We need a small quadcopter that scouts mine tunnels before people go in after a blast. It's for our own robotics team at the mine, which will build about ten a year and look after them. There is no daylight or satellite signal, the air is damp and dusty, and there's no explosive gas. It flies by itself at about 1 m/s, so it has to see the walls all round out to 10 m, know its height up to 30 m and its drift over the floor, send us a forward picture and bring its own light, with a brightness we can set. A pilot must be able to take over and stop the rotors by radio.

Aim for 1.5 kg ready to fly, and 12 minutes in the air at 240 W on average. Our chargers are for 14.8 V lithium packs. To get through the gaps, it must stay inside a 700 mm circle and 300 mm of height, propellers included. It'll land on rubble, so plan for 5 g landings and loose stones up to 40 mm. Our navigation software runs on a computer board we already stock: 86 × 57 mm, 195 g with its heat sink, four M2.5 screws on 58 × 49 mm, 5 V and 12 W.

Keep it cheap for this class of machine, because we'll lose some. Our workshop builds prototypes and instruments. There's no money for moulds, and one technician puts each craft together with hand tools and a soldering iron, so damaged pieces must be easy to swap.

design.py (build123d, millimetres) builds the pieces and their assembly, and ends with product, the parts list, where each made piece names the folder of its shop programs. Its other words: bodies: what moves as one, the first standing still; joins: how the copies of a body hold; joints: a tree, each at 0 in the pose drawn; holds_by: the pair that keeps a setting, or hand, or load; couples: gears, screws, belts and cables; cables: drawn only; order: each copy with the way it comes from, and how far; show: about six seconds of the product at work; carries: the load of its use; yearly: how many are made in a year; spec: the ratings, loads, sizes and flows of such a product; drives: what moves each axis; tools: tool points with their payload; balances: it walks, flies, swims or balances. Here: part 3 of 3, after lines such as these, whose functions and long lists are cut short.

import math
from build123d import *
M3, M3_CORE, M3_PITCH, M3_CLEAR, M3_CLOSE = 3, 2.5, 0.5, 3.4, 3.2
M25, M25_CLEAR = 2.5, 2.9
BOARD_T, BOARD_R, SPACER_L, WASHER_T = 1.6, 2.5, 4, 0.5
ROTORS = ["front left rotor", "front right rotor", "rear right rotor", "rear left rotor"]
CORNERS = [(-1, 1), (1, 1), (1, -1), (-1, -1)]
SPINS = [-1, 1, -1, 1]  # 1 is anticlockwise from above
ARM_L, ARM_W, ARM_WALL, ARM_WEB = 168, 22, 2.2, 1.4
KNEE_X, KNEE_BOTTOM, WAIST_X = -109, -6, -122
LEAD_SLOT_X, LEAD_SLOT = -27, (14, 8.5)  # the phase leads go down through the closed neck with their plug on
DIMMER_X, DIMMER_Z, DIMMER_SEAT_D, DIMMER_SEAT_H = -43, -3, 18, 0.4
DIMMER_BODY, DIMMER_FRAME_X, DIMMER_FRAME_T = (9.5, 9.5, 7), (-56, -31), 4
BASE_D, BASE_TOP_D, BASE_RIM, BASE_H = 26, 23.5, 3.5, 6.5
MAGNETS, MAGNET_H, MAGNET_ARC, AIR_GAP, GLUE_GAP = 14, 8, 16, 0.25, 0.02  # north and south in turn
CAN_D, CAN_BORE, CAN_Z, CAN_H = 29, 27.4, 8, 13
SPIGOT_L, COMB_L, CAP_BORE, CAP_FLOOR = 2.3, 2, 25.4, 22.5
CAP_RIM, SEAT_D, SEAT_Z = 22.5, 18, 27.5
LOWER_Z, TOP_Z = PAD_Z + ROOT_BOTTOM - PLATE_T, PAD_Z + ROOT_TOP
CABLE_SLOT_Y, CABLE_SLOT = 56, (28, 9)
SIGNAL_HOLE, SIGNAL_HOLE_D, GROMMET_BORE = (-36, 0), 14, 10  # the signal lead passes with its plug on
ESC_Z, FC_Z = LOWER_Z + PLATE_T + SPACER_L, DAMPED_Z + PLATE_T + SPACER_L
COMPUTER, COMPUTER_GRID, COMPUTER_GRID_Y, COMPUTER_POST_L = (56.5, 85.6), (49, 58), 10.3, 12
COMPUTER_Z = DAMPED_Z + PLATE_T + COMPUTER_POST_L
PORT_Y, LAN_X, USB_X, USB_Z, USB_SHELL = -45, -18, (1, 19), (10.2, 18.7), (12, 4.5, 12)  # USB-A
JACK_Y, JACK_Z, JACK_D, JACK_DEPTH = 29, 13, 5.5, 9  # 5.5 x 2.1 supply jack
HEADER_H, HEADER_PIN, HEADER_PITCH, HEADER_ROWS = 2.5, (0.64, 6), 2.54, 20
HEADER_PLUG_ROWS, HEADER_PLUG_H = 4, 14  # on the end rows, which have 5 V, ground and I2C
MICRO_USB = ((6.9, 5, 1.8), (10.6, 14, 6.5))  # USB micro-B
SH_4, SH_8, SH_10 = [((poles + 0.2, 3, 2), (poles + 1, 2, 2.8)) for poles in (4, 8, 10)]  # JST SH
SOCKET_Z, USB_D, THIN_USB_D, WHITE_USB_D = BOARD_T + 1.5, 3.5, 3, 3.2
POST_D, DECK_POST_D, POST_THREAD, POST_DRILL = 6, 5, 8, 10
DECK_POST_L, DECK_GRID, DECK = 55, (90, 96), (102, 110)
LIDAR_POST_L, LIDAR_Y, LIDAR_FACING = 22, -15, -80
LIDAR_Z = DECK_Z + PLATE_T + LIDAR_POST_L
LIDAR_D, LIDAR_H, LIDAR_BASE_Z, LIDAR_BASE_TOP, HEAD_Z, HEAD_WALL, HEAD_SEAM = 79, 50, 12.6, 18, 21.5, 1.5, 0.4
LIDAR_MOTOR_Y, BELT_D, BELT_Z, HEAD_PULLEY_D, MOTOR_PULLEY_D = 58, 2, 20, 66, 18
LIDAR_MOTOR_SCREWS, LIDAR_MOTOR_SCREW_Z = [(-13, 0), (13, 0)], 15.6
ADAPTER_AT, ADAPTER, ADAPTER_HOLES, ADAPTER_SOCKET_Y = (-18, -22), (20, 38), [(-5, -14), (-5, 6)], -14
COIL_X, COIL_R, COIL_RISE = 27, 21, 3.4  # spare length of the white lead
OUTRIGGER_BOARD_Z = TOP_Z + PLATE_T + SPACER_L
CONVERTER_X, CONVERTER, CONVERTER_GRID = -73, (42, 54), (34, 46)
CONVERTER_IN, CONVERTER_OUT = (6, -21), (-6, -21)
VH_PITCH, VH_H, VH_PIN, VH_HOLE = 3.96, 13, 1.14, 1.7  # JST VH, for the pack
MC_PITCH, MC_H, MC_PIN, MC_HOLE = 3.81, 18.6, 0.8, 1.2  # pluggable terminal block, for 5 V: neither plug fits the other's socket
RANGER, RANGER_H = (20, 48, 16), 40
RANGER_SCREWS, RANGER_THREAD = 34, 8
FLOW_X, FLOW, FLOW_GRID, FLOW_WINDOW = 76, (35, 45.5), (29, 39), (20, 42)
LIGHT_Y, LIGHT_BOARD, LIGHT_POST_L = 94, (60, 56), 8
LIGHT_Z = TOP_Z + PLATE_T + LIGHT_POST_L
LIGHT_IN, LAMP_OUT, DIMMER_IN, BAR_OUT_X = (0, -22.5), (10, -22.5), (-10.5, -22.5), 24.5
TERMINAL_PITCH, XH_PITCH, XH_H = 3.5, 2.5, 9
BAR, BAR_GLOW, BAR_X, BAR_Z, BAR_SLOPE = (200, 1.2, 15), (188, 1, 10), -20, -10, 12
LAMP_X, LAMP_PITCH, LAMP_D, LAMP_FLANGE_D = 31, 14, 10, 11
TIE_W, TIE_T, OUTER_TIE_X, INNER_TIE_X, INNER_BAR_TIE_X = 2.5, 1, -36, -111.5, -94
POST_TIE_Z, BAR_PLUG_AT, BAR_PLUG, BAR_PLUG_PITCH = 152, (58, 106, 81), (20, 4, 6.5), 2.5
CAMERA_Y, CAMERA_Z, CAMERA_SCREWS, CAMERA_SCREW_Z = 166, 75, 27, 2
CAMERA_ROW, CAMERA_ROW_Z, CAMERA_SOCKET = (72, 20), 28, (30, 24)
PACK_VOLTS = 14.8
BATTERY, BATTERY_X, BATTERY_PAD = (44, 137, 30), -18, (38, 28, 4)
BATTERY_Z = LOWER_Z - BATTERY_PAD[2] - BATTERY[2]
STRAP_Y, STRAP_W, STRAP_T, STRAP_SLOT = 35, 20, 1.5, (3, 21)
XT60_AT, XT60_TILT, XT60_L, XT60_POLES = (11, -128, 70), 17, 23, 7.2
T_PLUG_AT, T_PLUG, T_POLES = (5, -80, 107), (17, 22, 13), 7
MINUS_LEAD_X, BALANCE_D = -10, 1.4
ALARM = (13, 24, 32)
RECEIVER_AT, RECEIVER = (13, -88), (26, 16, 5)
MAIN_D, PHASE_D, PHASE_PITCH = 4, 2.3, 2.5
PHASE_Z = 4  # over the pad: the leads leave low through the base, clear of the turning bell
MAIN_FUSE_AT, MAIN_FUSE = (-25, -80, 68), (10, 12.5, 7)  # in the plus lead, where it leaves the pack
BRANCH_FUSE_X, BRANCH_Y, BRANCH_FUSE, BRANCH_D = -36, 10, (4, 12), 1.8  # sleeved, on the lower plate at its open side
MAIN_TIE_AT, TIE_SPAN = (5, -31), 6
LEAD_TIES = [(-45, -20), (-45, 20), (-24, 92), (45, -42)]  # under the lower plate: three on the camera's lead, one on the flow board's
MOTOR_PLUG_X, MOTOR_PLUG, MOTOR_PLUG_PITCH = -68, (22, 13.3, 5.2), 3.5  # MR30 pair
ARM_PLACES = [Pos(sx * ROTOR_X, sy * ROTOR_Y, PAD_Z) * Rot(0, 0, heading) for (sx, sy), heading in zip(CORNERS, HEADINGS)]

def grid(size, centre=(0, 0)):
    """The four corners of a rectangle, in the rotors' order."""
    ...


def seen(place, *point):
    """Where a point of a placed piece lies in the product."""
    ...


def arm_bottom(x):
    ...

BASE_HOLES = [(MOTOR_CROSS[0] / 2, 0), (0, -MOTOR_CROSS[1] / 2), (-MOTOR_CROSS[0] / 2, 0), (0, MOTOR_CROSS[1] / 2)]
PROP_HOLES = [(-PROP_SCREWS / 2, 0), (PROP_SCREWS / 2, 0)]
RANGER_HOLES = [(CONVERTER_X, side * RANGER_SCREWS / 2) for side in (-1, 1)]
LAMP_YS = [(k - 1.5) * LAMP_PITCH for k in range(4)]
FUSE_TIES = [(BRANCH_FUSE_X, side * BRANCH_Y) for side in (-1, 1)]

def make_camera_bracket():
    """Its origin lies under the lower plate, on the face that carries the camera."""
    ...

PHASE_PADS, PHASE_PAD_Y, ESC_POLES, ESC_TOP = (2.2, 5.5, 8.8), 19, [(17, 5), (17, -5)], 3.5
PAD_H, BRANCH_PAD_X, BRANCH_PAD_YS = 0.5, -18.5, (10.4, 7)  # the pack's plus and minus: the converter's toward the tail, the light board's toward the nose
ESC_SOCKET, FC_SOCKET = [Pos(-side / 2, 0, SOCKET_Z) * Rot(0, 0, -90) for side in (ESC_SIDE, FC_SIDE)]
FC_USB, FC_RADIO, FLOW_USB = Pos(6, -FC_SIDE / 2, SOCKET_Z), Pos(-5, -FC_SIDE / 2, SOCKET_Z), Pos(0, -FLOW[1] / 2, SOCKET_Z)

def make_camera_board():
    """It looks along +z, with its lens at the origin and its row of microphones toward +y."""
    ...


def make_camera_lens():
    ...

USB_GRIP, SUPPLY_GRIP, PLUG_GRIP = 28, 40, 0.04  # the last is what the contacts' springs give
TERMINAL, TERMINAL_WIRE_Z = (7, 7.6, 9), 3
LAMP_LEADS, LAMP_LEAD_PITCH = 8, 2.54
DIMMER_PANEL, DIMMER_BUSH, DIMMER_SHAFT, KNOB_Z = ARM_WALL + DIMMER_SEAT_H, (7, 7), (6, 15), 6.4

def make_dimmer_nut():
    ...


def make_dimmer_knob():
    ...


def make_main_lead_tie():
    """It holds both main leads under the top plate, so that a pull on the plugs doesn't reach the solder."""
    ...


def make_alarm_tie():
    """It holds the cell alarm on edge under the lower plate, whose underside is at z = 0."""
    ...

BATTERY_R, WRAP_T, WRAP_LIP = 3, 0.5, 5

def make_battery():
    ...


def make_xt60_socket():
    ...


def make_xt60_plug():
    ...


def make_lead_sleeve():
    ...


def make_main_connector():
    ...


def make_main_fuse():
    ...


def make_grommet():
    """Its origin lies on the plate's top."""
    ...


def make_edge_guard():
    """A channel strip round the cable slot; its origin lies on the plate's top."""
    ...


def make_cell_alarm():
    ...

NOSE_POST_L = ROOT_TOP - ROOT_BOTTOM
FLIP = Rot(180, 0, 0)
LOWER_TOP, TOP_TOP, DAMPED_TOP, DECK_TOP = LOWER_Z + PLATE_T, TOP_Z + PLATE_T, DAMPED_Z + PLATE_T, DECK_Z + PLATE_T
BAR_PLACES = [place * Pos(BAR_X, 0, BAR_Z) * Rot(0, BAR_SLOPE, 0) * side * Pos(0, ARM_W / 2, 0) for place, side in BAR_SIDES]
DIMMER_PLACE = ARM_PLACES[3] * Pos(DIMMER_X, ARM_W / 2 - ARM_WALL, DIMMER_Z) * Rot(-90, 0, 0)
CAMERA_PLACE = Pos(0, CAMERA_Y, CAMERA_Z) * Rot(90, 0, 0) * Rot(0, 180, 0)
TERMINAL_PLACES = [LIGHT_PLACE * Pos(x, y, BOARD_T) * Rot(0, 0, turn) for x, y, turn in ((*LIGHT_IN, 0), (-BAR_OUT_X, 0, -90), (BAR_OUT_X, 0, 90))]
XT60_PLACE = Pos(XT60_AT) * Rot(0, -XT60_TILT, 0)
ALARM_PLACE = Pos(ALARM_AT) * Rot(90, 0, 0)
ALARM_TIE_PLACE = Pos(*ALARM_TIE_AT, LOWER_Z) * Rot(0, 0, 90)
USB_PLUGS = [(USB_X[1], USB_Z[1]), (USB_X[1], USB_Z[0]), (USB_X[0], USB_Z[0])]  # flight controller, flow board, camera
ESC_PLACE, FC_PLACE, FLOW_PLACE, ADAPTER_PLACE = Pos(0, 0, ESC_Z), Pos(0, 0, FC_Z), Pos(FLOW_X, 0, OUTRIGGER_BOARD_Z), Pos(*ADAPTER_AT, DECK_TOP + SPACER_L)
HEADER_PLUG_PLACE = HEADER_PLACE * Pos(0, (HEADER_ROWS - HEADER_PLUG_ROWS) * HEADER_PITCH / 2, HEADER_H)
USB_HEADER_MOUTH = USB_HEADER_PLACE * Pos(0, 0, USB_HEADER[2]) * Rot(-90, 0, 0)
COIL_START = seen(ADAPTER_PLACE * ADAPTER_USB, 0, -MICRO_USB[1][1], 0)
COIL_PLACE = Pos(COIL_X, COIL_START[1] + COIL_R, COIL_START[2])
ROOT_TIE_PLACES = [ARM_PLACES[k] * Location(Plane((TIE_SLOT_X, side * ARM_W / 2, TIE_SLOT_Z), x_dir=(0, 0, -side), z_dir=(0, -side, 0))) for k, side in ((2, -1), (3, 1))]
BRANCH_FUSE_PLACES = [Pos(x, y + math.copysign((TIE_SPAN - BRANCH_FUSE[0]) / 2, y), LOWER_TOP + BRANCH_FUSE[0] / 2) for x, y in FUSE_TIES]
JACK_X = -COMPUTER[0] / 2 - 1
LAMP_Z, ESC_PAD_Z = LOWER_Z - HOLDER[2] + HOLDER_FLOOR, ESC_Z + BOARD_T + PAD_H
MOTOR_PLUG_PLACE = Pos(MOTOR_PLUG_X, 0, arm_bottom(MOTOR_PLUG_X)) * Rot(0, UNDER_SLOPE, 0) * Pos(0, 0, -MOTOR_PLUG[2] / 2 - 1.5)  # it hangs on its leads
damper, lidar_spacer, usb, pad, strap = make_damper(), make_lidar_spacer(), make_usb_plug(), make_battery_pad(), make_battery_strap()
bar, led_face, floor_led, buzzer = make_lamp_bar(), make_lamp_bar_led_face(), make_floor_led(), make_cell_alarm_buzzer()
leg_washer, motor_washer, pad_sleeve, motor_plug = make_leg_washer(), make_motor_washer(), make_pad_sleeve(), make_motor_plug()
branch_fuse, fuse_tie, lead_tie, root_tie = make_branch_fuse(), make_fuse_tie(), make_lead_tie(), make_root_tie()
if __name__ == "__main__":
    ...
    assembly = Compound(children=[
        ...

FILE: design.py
        DIMMER_PLACE * Pos(0, 0, DIMMER_PANEL) * make_dimmer_nut(),  # Dimmer nut-1
        DIMMER_PLACE * Pos(0, 0, KNOB_Z) * make_dimmer_knob(),  # Dimmer knob-1
        Pos(0, CAMERA_Y, LOWER_Z) * make_camera_bracket(),  # Camera bracket-1
        CAMERA_PLACE * make_camera_board(),  # Camera board-1
        CAMERA_PLACE * Pos(0, 0, BOARD_T) * make_camera_lens(),  # Camera lens-1
        Pos(BATTERY_X, 0, BATTERY_Z) * make_battery(),  # Battery-1
        *[Pos(BATTERY_X, y, BATTERY_Z + BATTERY[2]) * pad for y in (-STRAP_Y, STRAP_Y)],  # Battery pad
        *[Pos(BATTERY_X, y, BATTERY_Z) * strap for y in (-STRAP_Y, STRAP_Y)],  # Battery strap
        XT60_PLACE * make_xt60_socket(),  # XT60 socket-1
        XT60_PLACE * make_xt60_plug(),  # XT60 plug-1
        XT60_PLACE * Pos(XT60_L + 4, 0, -XT60_POLES / 2) * Rot(0, 90, 0) * make_lead_sleeve(),  # Lead sleeve-1
        Pos(T_PLUG_AT) * make_main_connector(),  # Main connector-1
        Pos(MAIN_FUSE_AT) * make_main_fuse(),  # Main fuse-1
        Pos(*MAIN_TIE_AT, TOP_Z) * Rot(0, 0, 90) * make_main_lead_tie(),  # Main lead tie-1
        *[place * branch_fuse for place in BRANCH_FUSE_PLACES],  # Branch fuse
        *[Pos(x, y, LOWER_TOP) * Rot(0, 0, 180 * (y < 0)) * FLIP * fuse_tie for x, y in FUSE_TIES],  # Fuse tie
        *[Pos(x, y, LOWER_Z) * Rot(0, 0, math.copysign(90, x)) * lead_tie for x, y in LEAD_TIES],  # Lead tie
        *[place * root_tie for place in ROOT_TIE_PLACES],  # Root tie
        *[place * MOTOR_PLUG_PLACE * motor_plug for place in ARM_PLACES],  # Motor plug
        Pos(*SIGNAL_HOLE, TOP_TOP) * make_grommet(),  # Grommet-1
        Pos(0, CABLE_SLOT_Y, TOP_TOP) * make_edge_guard(),  # Edge guard-1
        ALARM_TIE_PLACE * make_alarm_tie(),  # Alarm tie-1
        ALARM_PLACE * make_cell_alarm(),  # Cell alarm-1
        *[ALARM_PLACE * Pos(-0.5, y, 6) * buzzer for y in (-6, 6)],  # Cell alarm buzzer
    ])


# ---------------------------------------------------------------- cables

def cable(d, finish, *corners, sweep=5):
    """A cable on the frame that runs straight from corner to corner, with bends of three to sweep diameters' radius."""
    corners = [Vector(corner) for corner in corners]
    ways = [(b - a).normalized() for a, b in zip(corners, corners[1:])]
    spans = [(b - a).length for a, b in zip(corners, corners[1:])]
    needs = [0, *(math.tan(math.radians(a.get_angle(b)) / 2) for a, b in zip(ways, ways[1:])), 0]
    room = [span / (a + b + 1e-9) for span, a, b in zip(spans, needs, needs[1:])]
    points = [(corners[0], ways[0])]
    for k in range(1, len(corners) - 1):
        radius = min(0.98 * room[k - 1], 0.98 * room[k], sweep * d)
        before, after = ways[k - 1], ways[k]
        bulge = (after - before).normalized() * radius * (math.hypot(1, needs[k]) - 1)
        points += [(corners[k] - before * radius * needs[k], before), (corners[k] + bulge, (before + after).normalized()), (corners[k] + after * radius * needs[k], after)]
    points.append((corners[-1], ways[-1]))
    spaced = [point for point, following in zip(points, points[1:]) if (point[0] - following[0]).length > 1 or point is points[0]] + points[-1:]
    return {"d": d, "finish": finish, "through": [["frame", [round(v, 2) for v in point], [round(v, 3) for v in way]] for point, way in spaced]}


RED, BLACK, ORANGE, YELLOW, WHITE = "#c81e30 plastic", "black rubber", "#f04a1c plastic", "#d8b828 plastic", "white plastic"


def phase_leads():
    """From each stator down through the arm to its plug; from there through the notch in the root to the speed controller."""
    leads, under, half, pad_z = [], PHASE_D / 2 + 0.3, MOTOR_PLUG[0] / 2, ESC_PAD_Z + PHASE_D / 2
    for place, (sx, sy) in zip(ARM_PLACES, CORNERS):
        for pad_x, k in zip(PHASE_PADS, (1, 0, -1)):
            y, pole, plug = k * sx * sy * PHASE_PITCH, k * sx * sy * MOTOR_PLUG_PITCH, place * MOTOR_PLUG_PLACE
            run = [(-9.3, y, 6.6), (-CAN_D / 2, y, PHASE_Z), (LEAD_SLOT_X + 2, y, PHASE_Z), (LEAD_SLOT_X + 2, y, arm_bottom(LEAD_SLOT_X) - under - 0.3),
                   (-41, y, arm_bottom(-41) - under)]
            root, inward = Vector(seen(place, -ARM_L, y, KNEE_BOTTOM - under)), Vector(seen(place, -1, 0, 0)) - place.position
            turn = root + inward * ((sx * pad_x - root.X) / inward.X)
            leads += [cable(PHASE_D, BLACK, *[seen(place, *point) for point in run], seen(plug, half + 5, pole, 0), seen(plug, half, pole, 0), sweep=3.1),
                      cable(PHASE_D, BLACK, seen(plug, -half, pole, 0), seen(plug, -half - 3, pole, 0), seen(place, INNER_BAR_TIE_X + 3, y, arm_bottom(INNER_BAR_TIE_X + 3) - under),
                            seen(place, KNEE_X, y, KNEE_BOTTOM - under), turn, (sx * pad_x, sy * 28, pad_z), (sx * pad_x, sy * PHASE_PAD_Y, pad_z))]
    return leads


def battery_leads():
    """Pack, main fuse, XT60 pair, main connector, speed controller; and the balance lead to the cell alarm."""
    end, pole, (tx, ty, tz), top = WRAP_T - BATTERY[1] / 2, XT60_POLES / 2, T_PLUG_AT, ESC_Z + BOARD_T + ESC_TOP
    near, far, y = ty - T_PLUG[1] / 2, ty + T_PLUG[1] / 2, XT60_AT[1]
    plus, minus = tz + T_POLES / 2, tz - T_POLES / 2
    (fx, fy, fz), half, (gx, gy), tied = MAIN_FUSE_AT, MAIN_FUSE[1] / 2, MAIN_TIE_AT, TOP_Z - MAIN_D / 2
    leads = [
        cable(MAIN_D, RED, (fx, end, fz), (fx, fy + half, fz)),
        cable(MAIN_D, RED, (fx, fy - half, fz), (fx, -103, fz), (-11, -103, 132), (-11, y, 132), (-34, y, 88),
              seen(XT60_PLACE, -XT60_L - 25, 0, -pole), seen(XT60_PLACE, -XT60_L, 0, -pole)),
        cable(MAIN_D, BLACK, (MINUS_LEAD_X, end, fz), (MINUS_LEAD_X, -103, fz), (-5, -103, 131), (-5, y, 131), (-27, y, 88),
              seen(XT60_PLACE, -XT60_L - 19, 0, pole), seen(XT60_PLACE, -XT60_L, 0, pole)),
        cable(MAIN_D, ORANGE, seen(XT60_PLACE, XT60_L, 0, -pole), seen(XT60_PLACE, XT60_L + 44, 0, -pole), (74, -101, 82), (46, -104, 90), (tx, -105, plus), (tx, near, plus)),
        cable(MAIN_D, BLACK, seen(XT60_PLACE, XT60_L, 0, pole), seen(XT60_PLACE, XT60_L + 17, 0, pole), (48, -100, 78), (tx, -105, minus), (tx, near, minus)),
        cable(MAIN_D, RED, (tx, far, plus), (tx, far + 6, plus), (gx - MAIN_D / 2, gy - 12, tied), (gx - MAIN_D / 2, gy + 14, tied), (6, 3, top + 7), (*ESC_POLES[0], top + 1.7)),
        cable(MAIN_D, BLACK, (tx, far, minus), (tx, far + 8, minus), (gx + MAIN_D / 2, gy - 8, tied), (gx + MAIN_D / 2, gy + 8, tied), (*ESC_POLES[1], top + 2))]
    for k, colour in enumerate((RED, BLACK, BLACK, BLACK, RED)):
        dy = 2.4 * (k - 2)
        plug = seen(ALARM_PLACE, -2, dy, ALARM[2] + 9)
        leads.append(cable(BALANCE_D, colour, (BATTERY_X + BATTERY[0] / 2, -60 + dy, 72), (plug[0] - dy, -60 + dy, 72), (plug[0], plug[1] - 12, plug[2]), plug))
    return leads

def supply_leads():
    """From the speed controller's pads through the branch fuses to the converter and the light board, and from the converter to the computer."""
    leads, board_top, pad_z, half = [], OUTRIGGER_BOARD_Z + BOARD_T, ESC_PAD_Z + BRANCH_D / 2, BRANCH_FUSE[1] / 2
    for pole, colour, loop, pad_y in zip((1, -1), (RED, BLACK), (ORANGE, "#e08a30 plastic"), BRANCH_PAD_YS):
        x_in, x_out, y = CONVERTER_X + CONVERTER_IN[0] + pole * VH_PITCH / 2, CONVERTER_X + CONVERTER_OUT[0] + pole * MC_PITCH / 2, CONVERTER_IN[1]
        plug_x, plug_y, plug_z = JACK_X - SUPPLY_GRIP, JACK_Y + pole * 1.1, COMPUTER_Z + JACK_Z
        mouth = seen(TERMINAL_PLACES[0], pole * TERMINAL_PITCH / 2, -2, TERMINAL_WIRE_Z)
        onward = ([(x_in + 6, -35, 104), (x_in, -35, 118), (x_in, -35, 147), (x_in, y, 147), (x_in, y, board_top + VH_H - 1)],
                  [(-52 + pole, 26, 104 - 1.5 * pole), (-20, 40 - pole, 107 - 1.5 * pole), (mouth[0], CABLE_SLOT_Y, 107 - 1.5 * pole), (mouth[0], CABLE_SLOT_Y, mouth[2]), mouth])
        for side, fuse, rest in zip((-1, 1), BRANCH_FUSE_PLACES, onward):
            x, lie, z = fuse.position if pole > 0 else (BRANCH_FUSE_X, side * (BRANCH_Y - (TIE_SPAN - BRANCH_D) / 2), LOWER_TOP + BRANCH_D / 2 + 0.5)
            first = [(BRANCH_PAD_X, side * pad_y, pad_z), (BRANCH_PAD_X - 4.5, side * pad_y, pad_z), (x + half + 2, lie, z)]
            second = [(x - half - 11 + pole, lie, z), *rest]
            runs = [[*first, (x + half, lie, z)], [(x - half, lie, z), *second]] if pole > 0 else [first + second]
            leads += [cable(BRANCH_D, colour, *run) for run in runs]
        leads.append(cable(2, loop, (x_out, y, board_top + MC_H - 2), (x_out, y, 154), (-52 + pole * 1.5, -2, 149 - pole * 1.5), (-52 + pole * 1.5, plug_y - 8, 171),
                           (plug_x - 9, plug_y, 171), (plug_x - 9, plug_y, plug_z), (plug_x, plug_y, plug_z), sweep=8))
    return leads


def lamp_leads():
    """From the light board to both bars, the floor lamps, which are in series, and the dimmer."""
    leads, socket_y, socket_z, lead_z = [], LIGHT_Y + LAMP_OUT[1], LIGHT_Z + BOARD_T + XH_H - 1, LAMP_Z + LAMP_LEADS
    for side, terminal, place in zip((-1, 1), TERMINAL_PLACES[1:], BAR_PLACES):
        for pole, colour in ((1, RED), (-1, BLACK)):
            mouth, end = seen(terminal, side * pole * TERMINAL_PITCH / 2, -2, TERMINAL_WIRE_Z), -side * (BAR[0] / 2 - 3)
            x, y, z, half = side * BAR_PLUG_AT[0], BAR_PLUG_AT[1] + pole * BAR_PLUG_PITCH / 2, BAR_PLUG_AT[2], side * BAR_PLUG[0] / 2
            leads += [
                cable(1.5, colour, mouth, (side * 38, mouth[1], mouth[2]), (side * 38, y, z), (x - half, y, z)),
                cable(1.5, colour, (x + half, y, z), (x + 2 * half, y + pole, z), seen(place, end + side * (9 + 3 * pole), 12 + pole, -10),
                      seen(place, end, 11 + pole, 4.5 * pole), seen(place, end, BAR[1], 4.5 * pole))]
    for pole, colour, y in ((1, RED, LAMP_YS[0] - LAMP_LEAD_PITCH / 2), (-1, BLACK, LAMP_YS[-1] + LAMP_LEAD_PITCH / 2)):
        x = LAMP_OUT[0] + pole * XH_PITCH / 2
        leads.append(cable(1.2, colour, (x, socket_y, socket_z), (x, socket_y, 145), (x, CABLE_SLOT_Y, 145), (x, CABLE_SLOT_Y, 105 + 2 * pole),
                           (LAMP_X, 36, 105 + 2 * pole), (LAMP_X, y, 105 + 2 * pole), (LAMP_X, y, lead_z)))
    leads += [cable(0.8, "copper", (LAMP_X, a + LAMP_LEAD_PITCH / 2, lead_z - 1), (LAMP_X, b - LAMP_LEAD_PITCH / 2, lead_z - 1)) for a, b in zip(LAMP_YS, LAMP_YS[1:])]
    x, arm = DIMMER_IN[0], ARM_PLACES[3]
    leads.append(cable(2, BLACK, (x, socket_y, socket_z), (x, socket_y, 146), (x, CABLE_SLOT_Y, 146), (x, CABLE_SLOT_Y, 112), (-44, 22, 112), (-50, -45, 100),
                       seen(arm, -126, -18, -9), seen(arm, -121, -4.8, -7.2), seen(arm, -104, -4.8, -7.6), seen(arm, -88, -11, -18), seen(arm, -66, -16, -19),
                       seen(arm, DIMMER_X - 3, -21, DIMMER_Z), seen(DIMMER_PLACE, -3, 0, -DIMMER_BODY[2] - 3)))
    return leads


def tail(place, plug, beyond=0):
    """Where the lead leaves a plug, or a point further along it."""
    return seen(place, 0, -plug[1][1] - beyond, 0)


def tied_lead(place, *along):
    """Points of a lead on its way through a tie."""
    return [seen(place, x, 0, -USB_D / 2) for x in along]


def usb_leads():
    """Flight controller, flow board and camera on the computer's sockets, each tied out of the rotors' reach; the lidar on its USB header."""
    (pilot, flow, camera), back = [(x, PORT_Y - USB_GRIP, COMPUTER_Z + z) for x, z in USB_PLUGS], PORT_Y - USB_GRIP - 12
    post_x, post_y = grid(DECK_GRID)[2]
    behind, controller, sensor, socket = post_y - (DECK_POST_D + THIN_USB_D) / 2, FC_PLACE * FC_USB, FLOW_PLACE * FLOW_USB, seen(CAMERA_PLACE, *CAMERA_SOCKET, -5)
    under, (right, left) = [Pos(x, y, LOWER_Z) * Rot(0, 0, 90) for x, y in LEAD_TIES], ROOT_TIE_PLACES
    coil = [seen(COIL_PLACE, COIL_R * sx, COIL_R * sy, COIL_RISE * (k + 0.5) / 4) for k, (sx, sy) in enumerate([(1, -1), (1, 1), (-1, 1), (-1, -1)] * 2 + [(1, -1), (1, 1)])]
    top, header = coil[-1][2], tail(USB_HEADER_MOUTH, SH_10)
    return [
        cable(THIN_USB_D, BLACK, pilot, (pilot[0], back, pilot[2]), (post_x, back, pilot[2]), (post_x, behind, pilot[2] + 2), (post_x, behind, FC_Z + SOCKET_Z),
              tail(controller, MICRO_USB, 18), tail(controller, MICRO_USB), sweep=3.1),
        cable(USB_D, BLACK, flow, (flow[0], back - 2, flow[2]), (53, -94, 139), *tied_lead(right, 14, -27), *tied_lead(under[3], -12, 13),
              (FLOW_X - 6, -29, 88), (FLOW_X, -50, 104), tail(sensor, MICRO_USB, 13), tail(sensor, MICRO_USB), sweep=4),
        cable(USB_D, "#55535a plastic", camera, (camera[0], back, camera[2]), (-20, -90, 132), (-46, -93, 127), *tied_lead(left, -10, 36),
              *tied_lead(under[0], -24), *tied_lead(under[1], 34), *tied_lead(under[2], -12, 14), (socket[0], 130, LOWER_Z - USB_D / 2), (socket[0], 148, socket[2]), socket),
        cable(WHITE_USB_D, WHITE, COIL_START, *coil, (header[0], coil[-1][1], top), (*header[:2], top), header, sweep=7)]


def data_leads():
    """Serial and signal cables."""
    adapter_z, hole, radio = DECK_TOP + SPACER_L + BOARD_T, SIGNAL_HOLE[0], FC_PLACE * FC_RADIO
    low, high, receiver_z = tail(ESC_PLACE * ESC_SOCKET, SH_8), tail(FC_PLACE * FC_SOCKET, SH_8), TOP_TOP + RECEIVER[2] / 2
    pins = [seen(HEADER_PLUG_PLACE, sx * HEADER_PITCH / 2, sy * HEADER_PITCH / 2, HEADER_PLUG_H) for sx, sy in ((1, -1), (-1, -1), (-1, 1), (1, 1))]
    return [
        *[cable(1, colour, (CONVERTER_X - k, RANGER[1] / 2, 115), (CONVERTER_X - k, 39 + k, 115), (61, 39 + k, 115), (57, 31 + k, 172), (pin[0], 31 + k, 172), pin, sweep=9)
          for k, pin, colour in zip((-1.8, -0.6, 0.6, 1.8), pins, (BLACK, YELLOW, YELLOW, RED))],
        cable(2.4, BLACK, low, (hole - 20, 0, low[2]), (hole - 20, 0, 113), (hole, 0, 113), (hole, 0, high[2]), high, sweep=3.1),  # its loop lets the stack move and lift
        cable(1.8, BLACK, (RECEIVER_AT[0] - 8, RECEIVER_AT[1] + RECEIVER[1] / 2, receiver_z), (RECEIVER_AT[0] - 8, -70, receiver_z), tail(radio, SH_4, 30), tail(radio, SH_4)),
        *[cable(1.2, colour, (x, ADAPTER_AT[1] + ADAPTER[1] / 2, adapter_z + 2), (x, LIDAR_Y + 22, adapter_z + 2), (x, LIDAR_Y + 22, LIDAR_Z - 6))
          for x, colour in ((ADAPTER_AT[0] + k * XH_PITCH, colour) for k, colour in enumerate((RED, BLACK, ORANGE, YELLOW), -2))],
        *[cable(1, colour, (x, LIDAR_Y + LIDAR_MOTOR_Y - 10, LIDAR_Z - 3.5), (x, LIDAR_Y + 34, LIDAR_Z - 3.5), (x, LIDAR_Y + 34, LIDAR_Z)) for x, colour in ((-3, RED), (3, BLACK))]]


# ---------------------------------------------------------------- product

def copies(name, first, last=None):
    return [f"{name}-{k}" for k in range(first, (last or first) + 1)]


def share(name, k, count, skip=0):
    """The copies of a piece that belong to corner k, counted from 0."""
    return copies(name, skip + k * count + 1, skip + (k + 1) * count)


def made(folder, material, finish, **more):
    return {"folder": folder, "material": material, "finish": finish, **more}


def bought(name, material, finish, grams, **more):
    return {"bought": name, "material": material, "finish": finish, "grams": grams, **more}


def thread(start, end, d=M3, pitch=M3_PITCH, male=False):
    return {"male": male, "d": d, "pitch": pitch, "from": list(start), "to": list(end)}


def tapped_ends(length, depth, d=M3, pitch=M3_PITCH):
    return [thread((0, 0, 0), (0, 0, depth), d, pitch), thread((0, 0, length), (0, 0, length - depth), d, pitch)]


def put(names, way=None, travel=20, **more):
    return {"put": names, **({"from": list(way), "travel": travel} if way else {}), **more}


def group(name, *steps):
    return {"group": name, "steps": list(steps)}


ABOVE, BELOW, AHEAD, BEHIND, LEFT, RIGHT = (0, 0, 1), (0, 0, -1), (0, 1, 0), (0, -1, 0), (-1, 0, 0), (1, 0, 0)
ARMS = copies("Arm", 1, 3) + ["Dimmer arm-1"]
PROPS = ["Clockwise propeller-1", "Anticlockwise propeller-1", "Clockwise propeller-2", "Anticlockwise propeller-2"]
DIMMER_WAY = tuple(Vector(seen(DIMMER_PLACE, 0, 0, 1)) - DIMMER_PLACE.position)
LAMINATE = "phenolic laminate"
GREEN, CARBON = "#3f9b35 anodised", "#232325 plastic"
LIDAR = "2D laser scanner, 360 degrees, 12 m, 5 V 1.5 W"
LIDAR_MOTOR = "DC motor 32 x 13 with pulley, 5 V 1 W"  # the motor is sold with the scanner, and as a spare
COMPUTER_UNIT = "single-board computer, four-core x86, 4 GB, four USB-A sockets and two USB ports on a header, with heat sink, 5 V 12 W"
MOTOR = "brushless outrunner motor 2308, 1400 KV, 14.8 V, 15 A, 20 A peak, with its bell balanced"
RECEIVER_UNIT = "radio receiver 2.4 GHz with two sleeved aerials, 5 V 0.2 W"
SHORT_TIE = "cable tie 2.5 x 100, nylon, 80 N"
CAMERA_UNIT, BAR_UNIT = "USB camera board 640 x 480, 5 V 0.5 W", "LED bar 200 x 15, 12 V 10 W"
DIMMER_UNIT, ALARM_UNIT = "rotary potentiometer 9 mm, 10k linear, M7 x 7 bush, D shaft 15, solder lugs", "cell voltage alarm with balance plug JST XH 5"
LIDAR_FIXED = ["Lidar base-1", "Lidar board-1", *copies("Lidar spacer", 1, 4), "Lidar coil-1", "Lidar bearing outer ring-1"]
LIDAR_HEAD = ["Lidar head-1", "Lidar optics-1", "Lidar bearing inner ring-1"]
LIGHT_PARTS = [*copies("Terminal block", 1, 3), *copies("Lamp driver", 1, 2), "Lamp connector-1", "Dimmer connector-1"]
PILOT_PLUGS = ["Signal plug-1", "Micro USB plug-1", "Receiver plug-1"]
CONVERTER_PARTS = ["Power connector-1", "Output connector-1", "Regulator-1"]
COMPUTER_PARTS = [f"Computer {part}-1" for part in ("base", "board", "sink", "ports", "network socket", "jack", "header", "USB header")]


def bell(k):
    """The turning parts of a motor."""
    singles = [f"{name}-{k + 1}" for name in ("Bell cap", "Motor shaft", "Rotor ring", "Shaft washer", "Shaft clip")]
    return [*singles, *share("Magnet", k, MAGNETS), *share("Bearing inner ring", k, 2)]


def motor(k):
    return [*[f"{name}-{k + 1}" for name in ("Motor base", "Stator core", "Stator windings")], *share("Bearing outer ring", k, 2), *bell(k)]


def rotor(k):
    return [*bell(k), PROPS[k], f"Propeller washer-{k + 1}", *share("Propeller screw", k, 2)]


def corner_joins(k):
    return [[copy, ARMS[k], "press"] for copy in share("Insert", k, 4) + share("Insert", k, 2, 16)]  # knurled, and melted in


def corner_step(k):
    """The arm of one corner, built aside with its motor and leg."""
    n, sleeves = k + 1, share("Pad sleeve", k, 4)
    dimmer = [put(["Dimmer body-1", "Dimmer shaft-1"], [-v for v in DIMMER_WAY], 40), put(["Dimmer nut-1"], DIMMER_WAY), put(["Dimmer knob-1"], DIMMER_WAY)]
    return group(f"arm {n}", put([ARMS[k]]), put(share("Insert", k, 4), ABOVE), put(share("Insert", k, 2, 16), BELOW), *(dimmer if k == 3 else []),
                 put(sleeves[2:], ABOVE), put(motor(k), ABOVE), put(share("Motor washer", k, 2), BELOW), put(share("Motor screw", k, 2), BELOW, 30),
                 put(sleeves[:2], BELOW), put([f"Leg-{n}"], BELOW), put(share("Leg washer", k, 2), BELOW), put(share("Leg screw", k, 2), BELOW))


def spaced_steps(unit, first, last, way=ABOVE):
    """A board on its spacers, screws and nuts."""
    return [put(copies("Spacer", first, last), ABOVE), put([unit], ABOVE, 35), put(copies("Board screw", first, last), way), put(copies("Nut", first, last), [-v for v in way])]


product = {
    "name": "Mine-scouting quadcopter",
    "yearly": 10,
    "pieces": {
        "Lower plate": made("lower_plate", LAMINATE, CARBON),
        "Top plate": made("top_plate", LAMINATE, CARBON),
        "Damped plate": made("damped_plate", LAMINATE, CARBON),
        "Deck": made("deck", LAMINATE, CARBON),
        "Arm": made("arm", "PA12", "#48484a plastic"),
        "Dimmer arm": made("dimmer_arm", "PA12", "#48484a plastic"),
        "Leg": made("leg", "PA12", "black plastic"),
        "Propeller washer": made("propeller_washer", "aluminium 5052-H32", GREEN),
        "Deck post": made("deck_post", "aluminium 6061-T6", "black anodised", threads=tapped_ends(DECK_POST_L, POST_THREAD)),
        "Lidar post": made("lidar_post", "aluminium 6061-T6", "aluminium", threads=tapped_ends(LIDAR_POST_L, POST_THREAD)),
        "Camera bracket": made("camera_bracket", "PETG", "black plastic"),
        "Lamp holder": made("lamp_holder", "PETG", "black plastic"),
        "Battery pad": made("battery_pad", "foam", "black rubber"),
        "Converter board": made("converter_board", "FR4", "green"),
        "Light board": made("light_board", "FR4", "green"),
        "Motor base": bought(MOTOR, "aluminium", GREEN, 5.5, threads=[thread((x, y, 0), (x, y, BASE_H)) for x, y in BASE_HOLES]),
        "Bell cap": bought(MOTOR, "aluminium", GREEN, 5, threads=[thread((x, y, SEAT_Z), (x, y, CAP_FLOOR)) for x, y in PROP_HOLES]),
        "Rotor ring": bought(MOTOR, "steel", "black paint", 7.2),
        "Motor shaft": bought(MOTOR, "stainless steel", "stainless steel", 2.8),
        "Stator core": bought(MOTOR, "electrical steel M270-35A", "dark grey steel", 11),
        "Stator windings": bought(MOTOR, "copper", "copper", 7),
        "Magnet": bought(MOTOR, "neodymium", "nickel", 0.4),
        "Bearing outer ring": bought(MOTOR, "bearing steel", "steel", 0.6),
        "Bearing inner ring": bought(MOTOR, "bearing steel", "steel", 0.3),
        "Shaft washer": bought(MOTOR, "brass", "brass", 0.1),
        "Shaft clip": bought(MOTOR, "spring steel", "blackened steel", 0.1),
        "Clockwise propeller": bought("carbon propeller 8 x 2.7 inch, clockwise", "carbon laminate", "#3a3532 plastic", 6.5),
        "Anticlockwise propeller": bought("carbon propeller 8 x 2.7 inch, anticlockwise", "carbon laminate", "#3a3532 plastic", 6.5),
        "Long leg tape": bought("cloth tape 50 wide", "fabric", "light grey fabric", 0.8, flexible=True),
        "Short leg tape": bought("cloth tape 25 wide", "fabric", "light grey fabric", 0.4, flexible=True),
        "Damper": bought("anti-vibration ball 13 x 8", "silicone", "black rubber", 0.9),
        "Speed controller": bought("four-channel brushless speed controller, 32 bit, 4 x 31 A, 14.8 V, with 5 V 2 A regulator, current limit and pack voltage output", "FR4", "#1f5a2c plastic", 14),
        "Flight controller": bought("flight controller 36 x 36 with inertial unit and barometer, diode on its USB supply, 5 V 0.5 W", "FR4", "#1f7a48 plastic", 7),
        "Receiver": bought(RECEIVER_UNIT, "FR4", "#b9b6b4 plastic", 3),
        "Receiver aerial": bought(RECEIVER_UNIT, "PVC", "black plastic", 0.1),
        "Computer base": bought(COMPUTER_UNIT, "aluminium", "#e4e4e8 paint", 38),
        "Computer board": bought(COMPUTER_UNIT, "FR4", "#2c8a3a plastic", 72),
        "Computer sink": bought(COMPUTER_UNIT, "aluminium", "grey anodised", 57),
        "Computer ports": bought(COMPUTER_UNIT, "steel", "aluminium", 20),
        "Computer network socket": bought(COMPUTER_UNIT, "PBT", "black plastic", 2),
        "Computer jack": bought(COMPUTER_UNIT, "PBT", "black plastic", 2),
        "Computer header": bought(COMPUTER_UNIT, "PBT", "black plastic", 3.5),
        "Computer USB header": bought(COMPUTER_UNIT, "PA66", "white plastic", 0.5),
        "USB header plug": bought("plug JST SH, 10 poles, on the lidar's USB lead, 1 A a pole", "PA66", "white plastic", 0.1),
        "Adapter plug": bought("USB plug, micro-B, moulded on its cable, 1.8 A", "PVC", "white plastic", 1.5),
        "Micro USB plug": bought("USB plug, micro-B, moulded on its cable, 1.8 A", "PVC", "black plastic", 1.5),
        "Signal plug": bought("plug JST SH, 8 poles, on its lead, 1 A a pole", "PA66", "white plastic", 0.1),
        "Receiver plug": bought("plug JST SH, 4 poles, on its lead, 1 A a pole", "PA66", "white plastic", 0.1),
        "Range finder plug": bought("polarised crimp plug 2 x 4, 2.54 mm, 3 A a pole", "PA66", "black plastic", 0.8),
        "USB plug": bought("USB plug, USB-A, moulded on its cable, 2 A", "PVC", "black plastic", 5),
        "Wireless adapter": bought("USB wireless adapter, 5 V 1 W", "ABS", "black plastic", 2),
        "Supply plug": bought("barrel plug 5.5 x 2.1, 5 A", "PVC", "black plastic", 4),
        "Lidar base": bought(LIDAR, "ABS", "#38383a plastic", 30),
        "Lidar board": bought(LIDAR, "FR4", "#2c8a3a plastic", 20),
        "Lidar spacer": bought(LIDAR, "aluminium", "aluminium", 0.6),
        "Lidar coil": bought(LIDAR, "copper", "copper", 8),
        "Lidar bearing outer ring": bought(LIDAR, "bearing steel", "steel", 15),
        "Lidar bearing inner ring": bought(LIDAR, "bearing steel", "steel", 9),
        "Lidar head": bought(LIDAR, "ABS", "#343234 plastic", 34),
        "Lidar optics": bought(LIDAR, "FR4", "#15151c plastic", 22),
        "Lidar motor": bought(LIDAR_MOTOR, "steel", "zinc steel", 28,
                              threads=[thread((x, y, LIDAR_BASE_Z), (x, y, LIDAR_BASE_Z - 4), M25, 0.45) for x, y in LIDAR_MOTOR_SCREWS]),
        "Lidar pulley": bought(LIDAR_MOTOR, "acetal", "black plastic", 1.5),
        "Lidar belt": bought("round rubber belt 2 mm, endless, 240 long", "rubber", "black rubber", 0.8, flexible=True),
        "Lidar adapter": bought("USB serial adapter board, 5 V 0.1 W", "FR4", "#2c8a3a plastic", 5),
        "Range finder": bought("laser range finder 40 m, 5 V 0.7 W", "ABS", "black plastic", 22,
                               threads=[thread((0, y, 0), (0, y, -RANGER_THREAD)) for _, y in RANGER_HOLES]),
        "Flow board": bought("optical flow camera board with M12 lens and sonar, 5 V 0.6 W", "FR4", "#55565a plastic", 18),
        "Camera board": bought(CAMERA_UNIT, "FR4", "#24508f plastic", 12),
        "Camera lens": bought(CAMERA_UNIT, "ABS", "black plastic", 12),
        "Power connector": bought("board connector JST VH, 2 poles, with its plug, 10 A", "PA66", "white plastic", 1.2),
        "Output connector": bought("pluggable terminal block 3.81 mm, 2 poles, header with its keyed plug, 8 A", "PA66", "#3f9b78 plastic", 2),
        "Regulator": bought("step-down regulator module on pins, 6 to 38 V in, 5 V 5 A out", "FR4", "#1f5a2c plastic", 4),
        "Lamp connector": bought("board connector JST XH, 2 poles, with its plug, 3 A", "PA66", "white plastic", 0.4),
        "Dimmer connector": bought("board connector JST XH, 3 poles, with its plug, 3 A", "PA66", "white plastic", 0.5),
        "Terminal block": bought("screw terminal block 3.5 mm, 2 poles, 17 A", "PA66", "#4fae5c plastic", 1),
        "Lamp driver": bought("potted constant-current LED driver module RCD-24-0.70, dimmable, 0.7 A, 4.5 to 36 V", "PBT", "black plastic", 4.5),
        "Lamp bar": bought(BAR_UNIT, "aluminium", "#b4b8bf paint", 10),
        "Lamp bar LED face": bought(BAR_UNIT, "silicone", "#f5e663 plastic", 2),
        "Floor LED": bought("LED 10 mm, white, 3.1 V 20 mA", "epoxy", "clear", 1.2),
        "Dimmer body": bought(DIMMER_UNIT, "zinc steel", "zinc steel", 3, threads=[thread((0, 0, 1), (0, 0, DIMMER_BUSH[1]), DIMMER_BUSH[0], 0.75, True)]),
        "Dimmer shaft": bought(DIMMER_UNIT, "aluminium", "aluminium", 1),
        "Dimmer nut": bought("panel nut M7 x 0.75 with washer", "steel", "grey steel", 1.2, threads=[thread((0, 0, 0), (0, 0, 2.5), DIMMER_BUSH[0], 0.75)]),
        "Dimmer knob": bought("control knob for shaft 6 mm D, 15 x 10", "ABS", "black plastic", 1.4),
        "Outer arm tie": bought("cable tie 2.5 x 160, nylon, 80 N", "PA66", "natural white nylon", 0.3, flexible=True),
        "Post tie": bought(SHORT_TIE, "PA66", "natural white nylon", 0.2, flexible=True),
        "Coil tie": bought(SHORT_TIE, "PA66", "natural white nylon", 0.2, flexible=True),
        "Alarm tie": bought("cable tie 2.5 x 160, nylon, 80 N", "PA66", "black plastic", 0.3, flexible=True),
        "Root tie": bought(SHORT_TIE, "PA66", "black plastic", 0.2, flexible=True),
        "Lead tie": bought(SHORT_TIE, "PA66", "black plastic", 0.2, flexible=True),
        "Fuse tie": bought(SHORT_TIE, "PA66", "black plastic", 0.2, flexible=True),
        "Bar plug": bought("wire plug and socket JST RCY, 3 A", "PA66", "#d0282c plastic", 0.8),
        "Inner arm tie": bought("cable tie 2.5 x 160, nylon, 80 N", "PA66", "black plastic", 0.3, flexible=True),
        "Outer bar tie": bought("cable tie 2.5 x 160, nylon, 80 N", "PA66", "natural white nylon", 0.3, flexible=True),
        "Inner bar tie": bought("cable tie 2.5 x 160, nylon, 80 N", "PA66", "natural white nylon", 0.3, flexible=True),
        "Battery": bought("lithium polymer battery pack 4S, 14.8 V, 3300 mAh, 40C", "lithium polymer", "#2a2a30 plastic", 360),
        "Battery strap": bought("hook-and-loop strap 20 x 200", "fabric", "#6c6a74 fabric", 4),
        "XT60 socket": bought("XT60 plug and socket with caps, 60 A", "PA66", "#f2c230 plastic", 4),
        "XT60 plug": bought("XT60 plug and socket with caps, 60 A", "PA66", "#f2c230 plastic", 4),
        "Lead sleeve": bought("heat-shrink sleeve 7 x 25", "polyolefin", "#e0404a plastic", 0.6),
        "Main connector": bought("T plug and socket, 60 A", "PA66", "#f04a1c plastic", 6),
        "Main fuse": bought("high-current fuse 60 A, 75 V, 12.5 x 10 x 7, soldered in line and sleeved", "ceramic", "#c81e30 plastic", 2.5),
        "Branch fuse": bought("axial fuse 5 A, 125 V, 2.8 x 7.1, soldered in line and sleeved", "ceramic", "black plastic", 0.4),
        "Main lead tie": bought(SHORT_TIE, "PA66", "black plastic", 0.2, flexible=True),
        "Motor plug": bought("MR30 plug and socket, 3 poles, 15 A, 30 A peak", "PA66", "black plastic", 2.2),
        "Grommet": bought("rubber grommet for a 14 mm hole, 14 x 10, 1.5 mm panel", "rubber", "black rubber", 1.1, flexible=True),
        "Edge guard": bought("edge guard strip for a 1.5 mm panel, 65 long", "rubber", "black rubber", 0.5, flexible=True),
        "Cell alarm": bought(ALARM_UNIT, "FR4", "#dcdcd2 plastic", 6),
        "Cell alarm buzzer": bought(ALARM_UNIT, "PBT", "black plastic", 1.5),
        "Short screw": {"bought": "ISO7380 M3x6"},
        "Frame screw": {"bought": "ISO7380 M3x8"},
        "Board screw": {"bought": "ISO7380 M3x12", "material": "aluminium 7075-T6", "finish": "aluminium"},
        "Lidar screw": {"bought": "ISO7380 M3x25"},
        "Small screw": {"bought": "ISO7380 M2.5x6"},
        "Computer screw": {"bought": "ISO7380 M2.5x12"},
        "Motor screw": {"bought": "ISO4762 M3x16", "finish": "blackened steel"},
        "Propeller screw": {"bought": "ISO4762 M3x10", "finish": "blackened steel"},
        "Leg screw": {"bought": "ISO4762 M3x16", "finish": "blackened steel"},
        "Leg washer": {"bought": "ISO7089 M3"},
        "Motor washer": {"bought": "ISO7089 M3"},
        "Pad sleeve": bought("aluminium round spacer M3 x 10, plain, outside 4.5", "aluminium", "aluminium", 0.2),
        "Nut": {"bought": "ISO10511 M3", "material": "aluminium 7075-T6", "finish": "black anodised"},
        "Insert": {"bought": "INSERT M3x6"},
        "Spacer": bought("round spacer M3 x 4, bore 3.2, outside 6, nylon", "PA66", "natural white nylon", 0.1),
        "Nose post": bought("hexagon standoff M3 x 30, female-female, 5.5 across flats, brass", "brass", "brass", 5.9, threads=tapped_ends(NOSE_POST_L, 8)),
        "Computer post": bought("hexagon standoff M2.5 x 12, female-female, 5 across flats, aluminium", "aluminium", "aluminium", 0.55,
                                threads=tapped_ends(COMPUTER_POST_L, COMPUTER_POST_L / 2, M25, 0.45)),
        "Light post": bought("male-female hexagon standoff M3 x 8 + 6, 5.5 across flats, aluminium", "aluminium", "aluminium", 0.55,
                             threads=[thread((0, 0, -0.75), (0, 0, -6), male=True), thread((0, 0, LIGHT_POST_L), (0, 0, LIGHT_POST_L - 6))]),
    },
    "bodies": {"frame": ["Lower plate-1"], **{name: rotor(k) for k, name in enumerate(ROTORS)},
               "lidar head": LIDAR_HEAD, "lidar pulley": ["Lidar pulley-1"], "dimmer knob": ["Dimmer shaft-1", "Dimmer knob-1"]},
    "joins": [
        *[join for k in range(4) for join in corner_joins(k)],
        ["Long leg tape-1", "Leg-4", "glue"], ["Short leg tape-1", "Leg-1", "glue"],
        *[[damper, plate, "snap"] for damper in copies("Damper", 1, 4) for plate in ("Top plate-1", "Damped plate-1")],
        # Plugs are held by their contacts' springs
        *[[plug, "Computer ports-1", "press"] for plug in copies("USB plug", 1, 3) + ["Wireless adapter-1"]],
        *[[plug, "Flight controller-1", "press"] for plug in PILOT_PLUGS], ["Signal plug-2", "Speed controller-1", "press"], ["Micro USB plug-2", "Flow board-1", "press"],
        ["Adapter plug-1", "Lidar adapter-1", "press"], ["USB header plug-1", "Computer USB header-1", "press"], ["Range finder plug-1", "Computer header-1", "press"],
        ["Supply plug-1", "Computer jack-1", "press"], ["XT60 socket-1", "XT60 plug-1", "press"],
        ["Dimmer knob-1", "Dimmer shaft-1", "press"],  # on the flat
        ["Receiver-1", "Top plate-1", "glue"],  # double-sided tape
        ["Computer sink-1", "Computer board-1", "glue"], ["Computer network socket-1", "Computer ports-1", "press"], ["Camera lens-1", "Camera board-1", "glue"],
        *[[f"Lamp bar LED face-{n}", f"Lamp bar-{n}", "glue"] for n in (1, 2)], *[[f"Cell alarm buzzer-{n}", "Cell alarm-1", "solder"] for n in (1, 2)],
        *[[aerial, "Receiver-1", "solder"] for aerial in copies("Receiver aerial", 1, 2)],
        *[[socket, "Converter board-1", "solder"] for socket in CONVERTER_PARTS],
        *[[socket, "Light board-1", "solder"] for socket in LIGHT_PARTS],
        *[[lamp, "Lamp holder-1", "glue"] for lamp in copies("Floor LED", 1, 4)],
        *[[f"{tie} bar tie-{n}", f"{piece}-{n}", "tie"] for n in (1, 2) for tie in ("Outer", "Inner") for piece in ("Arm", "Lamp bar LED face")],
        ["Post tie-1", "Deck post-3", "tie"], ["Outer arm tie-1", "Arm-3", "tie"], ["Inner arm tie-1", "Arm-3", "tie"], ["Inner arm tie-2", "Dimmer arm-1", "tie"],
        ["Main lead tie-1", "Top plate-1", "tie"], ["Root tie-1", "Arm-3", "tie"], ["Root tie-2", "Dimmer arm-1", "tie"],
        ["Alarm tie-1", "Lower plate-1", "tie"], ["Alarm tie-1", "Cell alarm-1", "tie"],
        *[[tie, "Lower plate-1", "tie"] for tie in copies("Lead tie", 1, 4) + copies("Fuse tie", 1, 2)], *[[f"Fuse tie-{n}", f"Branch fuse-{n}", "tie"] for n in (1, 2)],
        ["Grommet-1", "Top plate-1", "snap"], ["Edge guard-1", "Top plate-1", "snap"],
        *[[pad, "Lower plate-1", "glue"] for pad in copies("Battery pad", 1, 2)],
        *[[strap, "Battery-1", "tie"] for strap in copies("Battery strap", 1, 2)],  # closed by hook and loop
    ],
    "joints": [
        *[{"name": name, "type": "hinge", "on": "frame", "moves": name, "at": list(place.position), "axis": [0, 0, spin]} for name, place, spin in zip(ROTORS, ARM_PLACES, SPINS)],
        {"name": "lidar", "type": "hinge", "on": "frame", "moves": "lidar head", "at": [0, LIDAR_Y, LIDAR_Z + BELT_Z], "axis": [0, 0, -1]},
        {"name": "lidar motor", "type": "hinge", "on": "frame", "moves": "lidar pulley", "at": [0, LIDAR_Y + LIDAR_MOTOR_Y, LIDAR_Z + BELT_Z], "axis": [0, 0, -1]},
        {"name": "dimmer", "type": "hinge", "on": "frame", "moves": "dimmer knob", "at": list(DIMMER_PLACE.position), "axis": list(DIMMER_WAY), "range": [-150, 150],
         "holds_by": ["Dimmer body-1", "Dimmer shaft-1"]},
    ],
    "couples": [{"follows": "lidar motor", "drive": "lidar", "between": ["Lidar pulley-1", "Lidar head-1"], "belt": "Lidar belt-1"}],
    "drives": [
        # 6.8 mN m an ampere at 15 A rated and 20 A peak; 20,700 rpm without load
        *[{"joint": name, "by": [f"Stator core-{k + 1}", f"Rotor ring-{k + 1}"], "rated": 0.1, "peak": 0.135, "speed": 20700 * 6} for k, name in enumerate(ROTORS)],
        {"joint": "lidar", "by": ["Lidar motor-1", "Lidar pulley-1"], "rated": 0.005, "peak": 0.015, "speed": 15 * 360},
    ],
    "tools": [{"on": "Camera lens-1", "at": [0, CAMERA_Y + 32, CAMERA_Z], "payload_kg": 0}],  # it carries nothing but its own sensors
    "balances": True,
    # Pack rail, 14.8 V, 16 to 20 A in hover and 59 A at most: pack, 60 A fuse at its plus pole, XT60 pair, main connector and speed controller, in 12 AWG.
    #   Each rotor: one 31 A channel of the speed controller, three 18 AWG phases with their plug, 20 A peak; no encoder and no brake.
    #   The speed controller's current limit holds the four rotors together to 56 A, for 35 N of thrust; any one of them may take its 20 A.
    #   Each of the two branches has a 5 A fuse 10 mm from its pad on the speed controller, which guards its lead.
    #   Light board, 1.5 A, 20 AWG: a 0.7 A driver for each bar, set by the dimmer; four floor lamps in series, 11 mA.
    #   Converter board, 1.5 A, 20 AWG: a 5 A step-down regulator. Cell alarm: the balance lead.
    # Flight rail, 5 V from the speed controller's own regulator, 2 A: the flight controller by the eight-way signal lead, which also carries the
    #   four motor commands and the pack's voltage; the receiver from the flight controller; 0.15 A in all. It stays up without converter or computer.
    # Computer rail, 5 V from the converter, 5 A: the computer by its barrel plug, 3.5 A, of which it passes 1.1 A on to
    #   camera, flow board and wireless adapter, by three USB-A sockets; the fourth carries the flight controller's data;
    #   the lidar's adapter, with the scanner and its motor, by the white lead from the fifth USB port, on the ten-pole USB header;
    #   the range finder by four wires (5 V, ground, I2C) from the plug on the end of the 40-pin header.
    # Fail-safe, with the rotors running: without radio the computer flies on, or holds and lands; without the computer the pilot takes over;
    #   without both the flight controller levels the craft and sinks at 0.5 m/s. It disarms only on the ground.
    #   A flight pack has no protection chip, and nothing cuts off in the air: at 3.5 V a cell the alarm sounds and the craft lands by itself.
    #   The rated 12 min, at 1.5 kg and with dimmed lamps, empty the pack; at 1.7 kg with all cables and at full light, that landing begins after about 8 min.
    # Stop: the radio's arming switch cuts all four drives; pulling the XT60 pair isolates the pack.
    "cables": phase_leads() + battery_leads() + supply_leads() + lamp_leads() + usb_leads() + data_leads(),
    # Screws that go into metal take medium threadlocker; all nuts have a nylon ring. Motor and leg screws are tightened to 1 N m.
    "order": [
        *[corner_step(k) for k in range(4)],
        put(["Lower plate-1"]),
        *spaced_steps("Speed controller-1", 15, 18, BELOW), put(copies("Branch fuse", 1, 2), ABOVE), put(copies("Fuse tie", 1, 2), in_place="tied"),
        group("floor lamps", put(["Lamp holder-1"]), put(copies("Floor LED", 1, 4), ABOVE)),
        put(["@floor lamps"], BELOW), put(copies("Board screw", 19, 20), BELOW), put(copies("Nut", 19, 20), ABOVE),
        put(["Cell alarm-1", *copies("Cell alarm buzzer", 1, 2)], BELOW, 30), put(["Alarm tie-1"], in_place="tied"),  # it stays on the craft when the pack is changed

        group("camera", put(["Camera bracket-1"]), put(["Camera board-1", "Camera lens-1"], AHEAD), put(copies("Board screw", 21, 22), AHEAD), put(copies("Nut", 21, 22), BEHIND)),
        put(["@camera"], AHEAD, 40), put(copies("Board screw", 23, 24), BELOW), put(copies("Nut", 23, 24), ABOVE),
        put(copies("Nose post", 1, 2), ABOVE), put(copies("Frame screw", 9, 10), BELOW),
        *[step for k in range(4) for step in (put([f"@arm {k + 1}"], ABOVE, 30), put(share("Frame screw", k, 2), BELOW))],
        put(copies("Battery pad", 1, 2), BELOW), put(["Main connector-1"], ABOVE, 30),
        group("computer", put(["Damped plate-1"]), *spaced_steps("Flight controller-1", 1, 4),
              put(PILOT_PLUGS[:1], LEFT), put(PILOT_PLUGS[1:], BEHIND),  # plugged while the flight controller lies open
              put(copies("Computer post", 1, 4), ABOVE), put(copies("Small screw", 1, 4), BELOW), put(COMPUTER_PARTS, ABOVE), put(copies("Computer screw", 1, 4), ABOVE, 30)),
        group("top", put(["Top plate-1"]), put(["Range finder-1"], BELOW), put(copies("Frame screw", 37, 38), ABOVE),
              *spaced_steps("Converter board-1", 5, 8), put(CONVERTER_PARTS, ABOVE), *spaced_steps("Flow board-1", 9, 12),
              put(copies("Deck post", 1, 4), ABOVE), put(copies("Frame screw", 25, 28), BELOW), put(copies("Damper", 1, 4), ABOVE),
              put(["Grommet-1", "Edge guard-1"], ABOVE)),
        put(["@top"], ABOVE, 50), put(copies("Frame screw", 11, 24), ABOVE), put(copies("Light post", 1, 4), ABOVE),
        put(["Main lead tie-1"], in_place="tied"),  # through the core window
        group("lights", put(["Light board-1"]), put(LIGHT_PARTS, ABOVE)),
        put(["@lights"], ABOVE), put(copies("Short screw", 1, 4), ABOVE), put(["Receiver-1", *copies("Receiver aerial", 1, 2)], ABOVE), put(["@computer"], ABOVE, 60),
        put(["Signal plug-2"], path=[[-34, 0, 0], [0, 0, -90]]),  # fed down through the grommet, and plugged in from the open side
        put(["Range finder plug-1"], ABOVE), put(["Micro USB plug-2"], BEHIND),
        group("deck", put(["Deck-1"]), *spaced_steps("Lidar adapter-1", 13, 14), put(["Adapter plug-1"], RIGHT),
              put(copies("Lidar post", 1, 4), ABOVE), put(copies("Frame screw", 33, 36), BELOW)),
        put(["@deck"], ABOVE), put(copies("Frame screw", 29, 32), ABOVE), put(["USB header plug-1"], ABOVE, 40), put(["Coil tie-1"], in_place="tied"),
        group("lidar", put(LIDAR_FIXED + LIDAR_HEAD), put(["Lidar motor-1", "Lidar pulley-1"], BELOW, 30), put(copies("Small screw", 5, 6), ABOVE),
              put(["Lidar belt-1"], in_place="wound")),  # the scanner comes built up, its belt stretched over the head
        put(["@lidar"], ABOVE), put(copies("Lidar screw", 1, 4), ABOVE, 60),
        put(copies("USB plug", 1, 3) + ["Wireless adapter-1"], BEHIND), put(["Supply plug-1"], LEFT),
        *[put([f"Lamp bar-{n}", f"Lamp bar LED face-{n}"], Vector(seen(place, 0, 1, 0)) - place.position, 30) for n, place in enumerate(BAR_PLACES, 1)],  # onto its peg
        put(copies("Outer bar tie", 1, 2) + copies("Inner bar tie", 1, 2) + copies("Inner arm tie", 1, 2) + ["Outer arm tie-1", "Post tie-1"], in_place="tied"),
        put(copies("Root tie", 1, 2) + copies("Lead tie", 1, 4), in_place="tied"),
        put(["Long leg tape-1", "Short leg tape-1"], in_place="wound"),
        put(["Battery-1"], BELOW, 30), put(copies("Battery strap", 1, 2), in_place="threaded"), put(["Main fuse-1"], BELOW),  # soldered into the pack's lead on the bench
        put(copies("Bar plug", 1, 2) + copies("Motor plug", 1, 4), BELOW),
        put(["Lead sleeve-1"], BEHIND), put(["XT60 plug-1"], BEHIND),  # they come on their leads
        put(["XT60 socket-1"], (-math.cos(math.radians(XT60_TILT)), 0, -math.sin(math.radians(XT60_TILT))), 10),
        put(PROPS, ABOVE), put(copies("Propeller washer", 1, 4), ABOVE), put(copies("Propeller screw", 1, 8), ABOVE),
    ],
    "show": [
        {"move": {"dimmer": 150}, "light": True, "seconds": 1},
        {"move": {"lidar": 360}, "seconds": 1},
        {"move": {"lidar": 720, **{name: 720 for name in ROTORS}}, "seconds": 1, "steady": True},
        {"move": {"lidar": 2160, **{name: 5040 for name in ROTORS}}, "seconds": 3, "steady": True},
    ],
    "carries": [{"on": ["Top plate-1"], "newtons": 34}, {"on": ["Lower plate-1"], "newtons": 24}, {"on": copies("Motor base", 1, 4), "newtons": 22}],
    "spec": {"grams": 1500, "volts": PACK_VOLTS, "watts": 240, "run_hours": 0.2,
             "loads": [{"on": prop, "newtons": 12, "way": list(ABOVE), "at": list(seen(place, 0, 0, SEAT_Z))} for prop, place in zip(PROPS, ARM_PLACES)]},  # full thrust
}
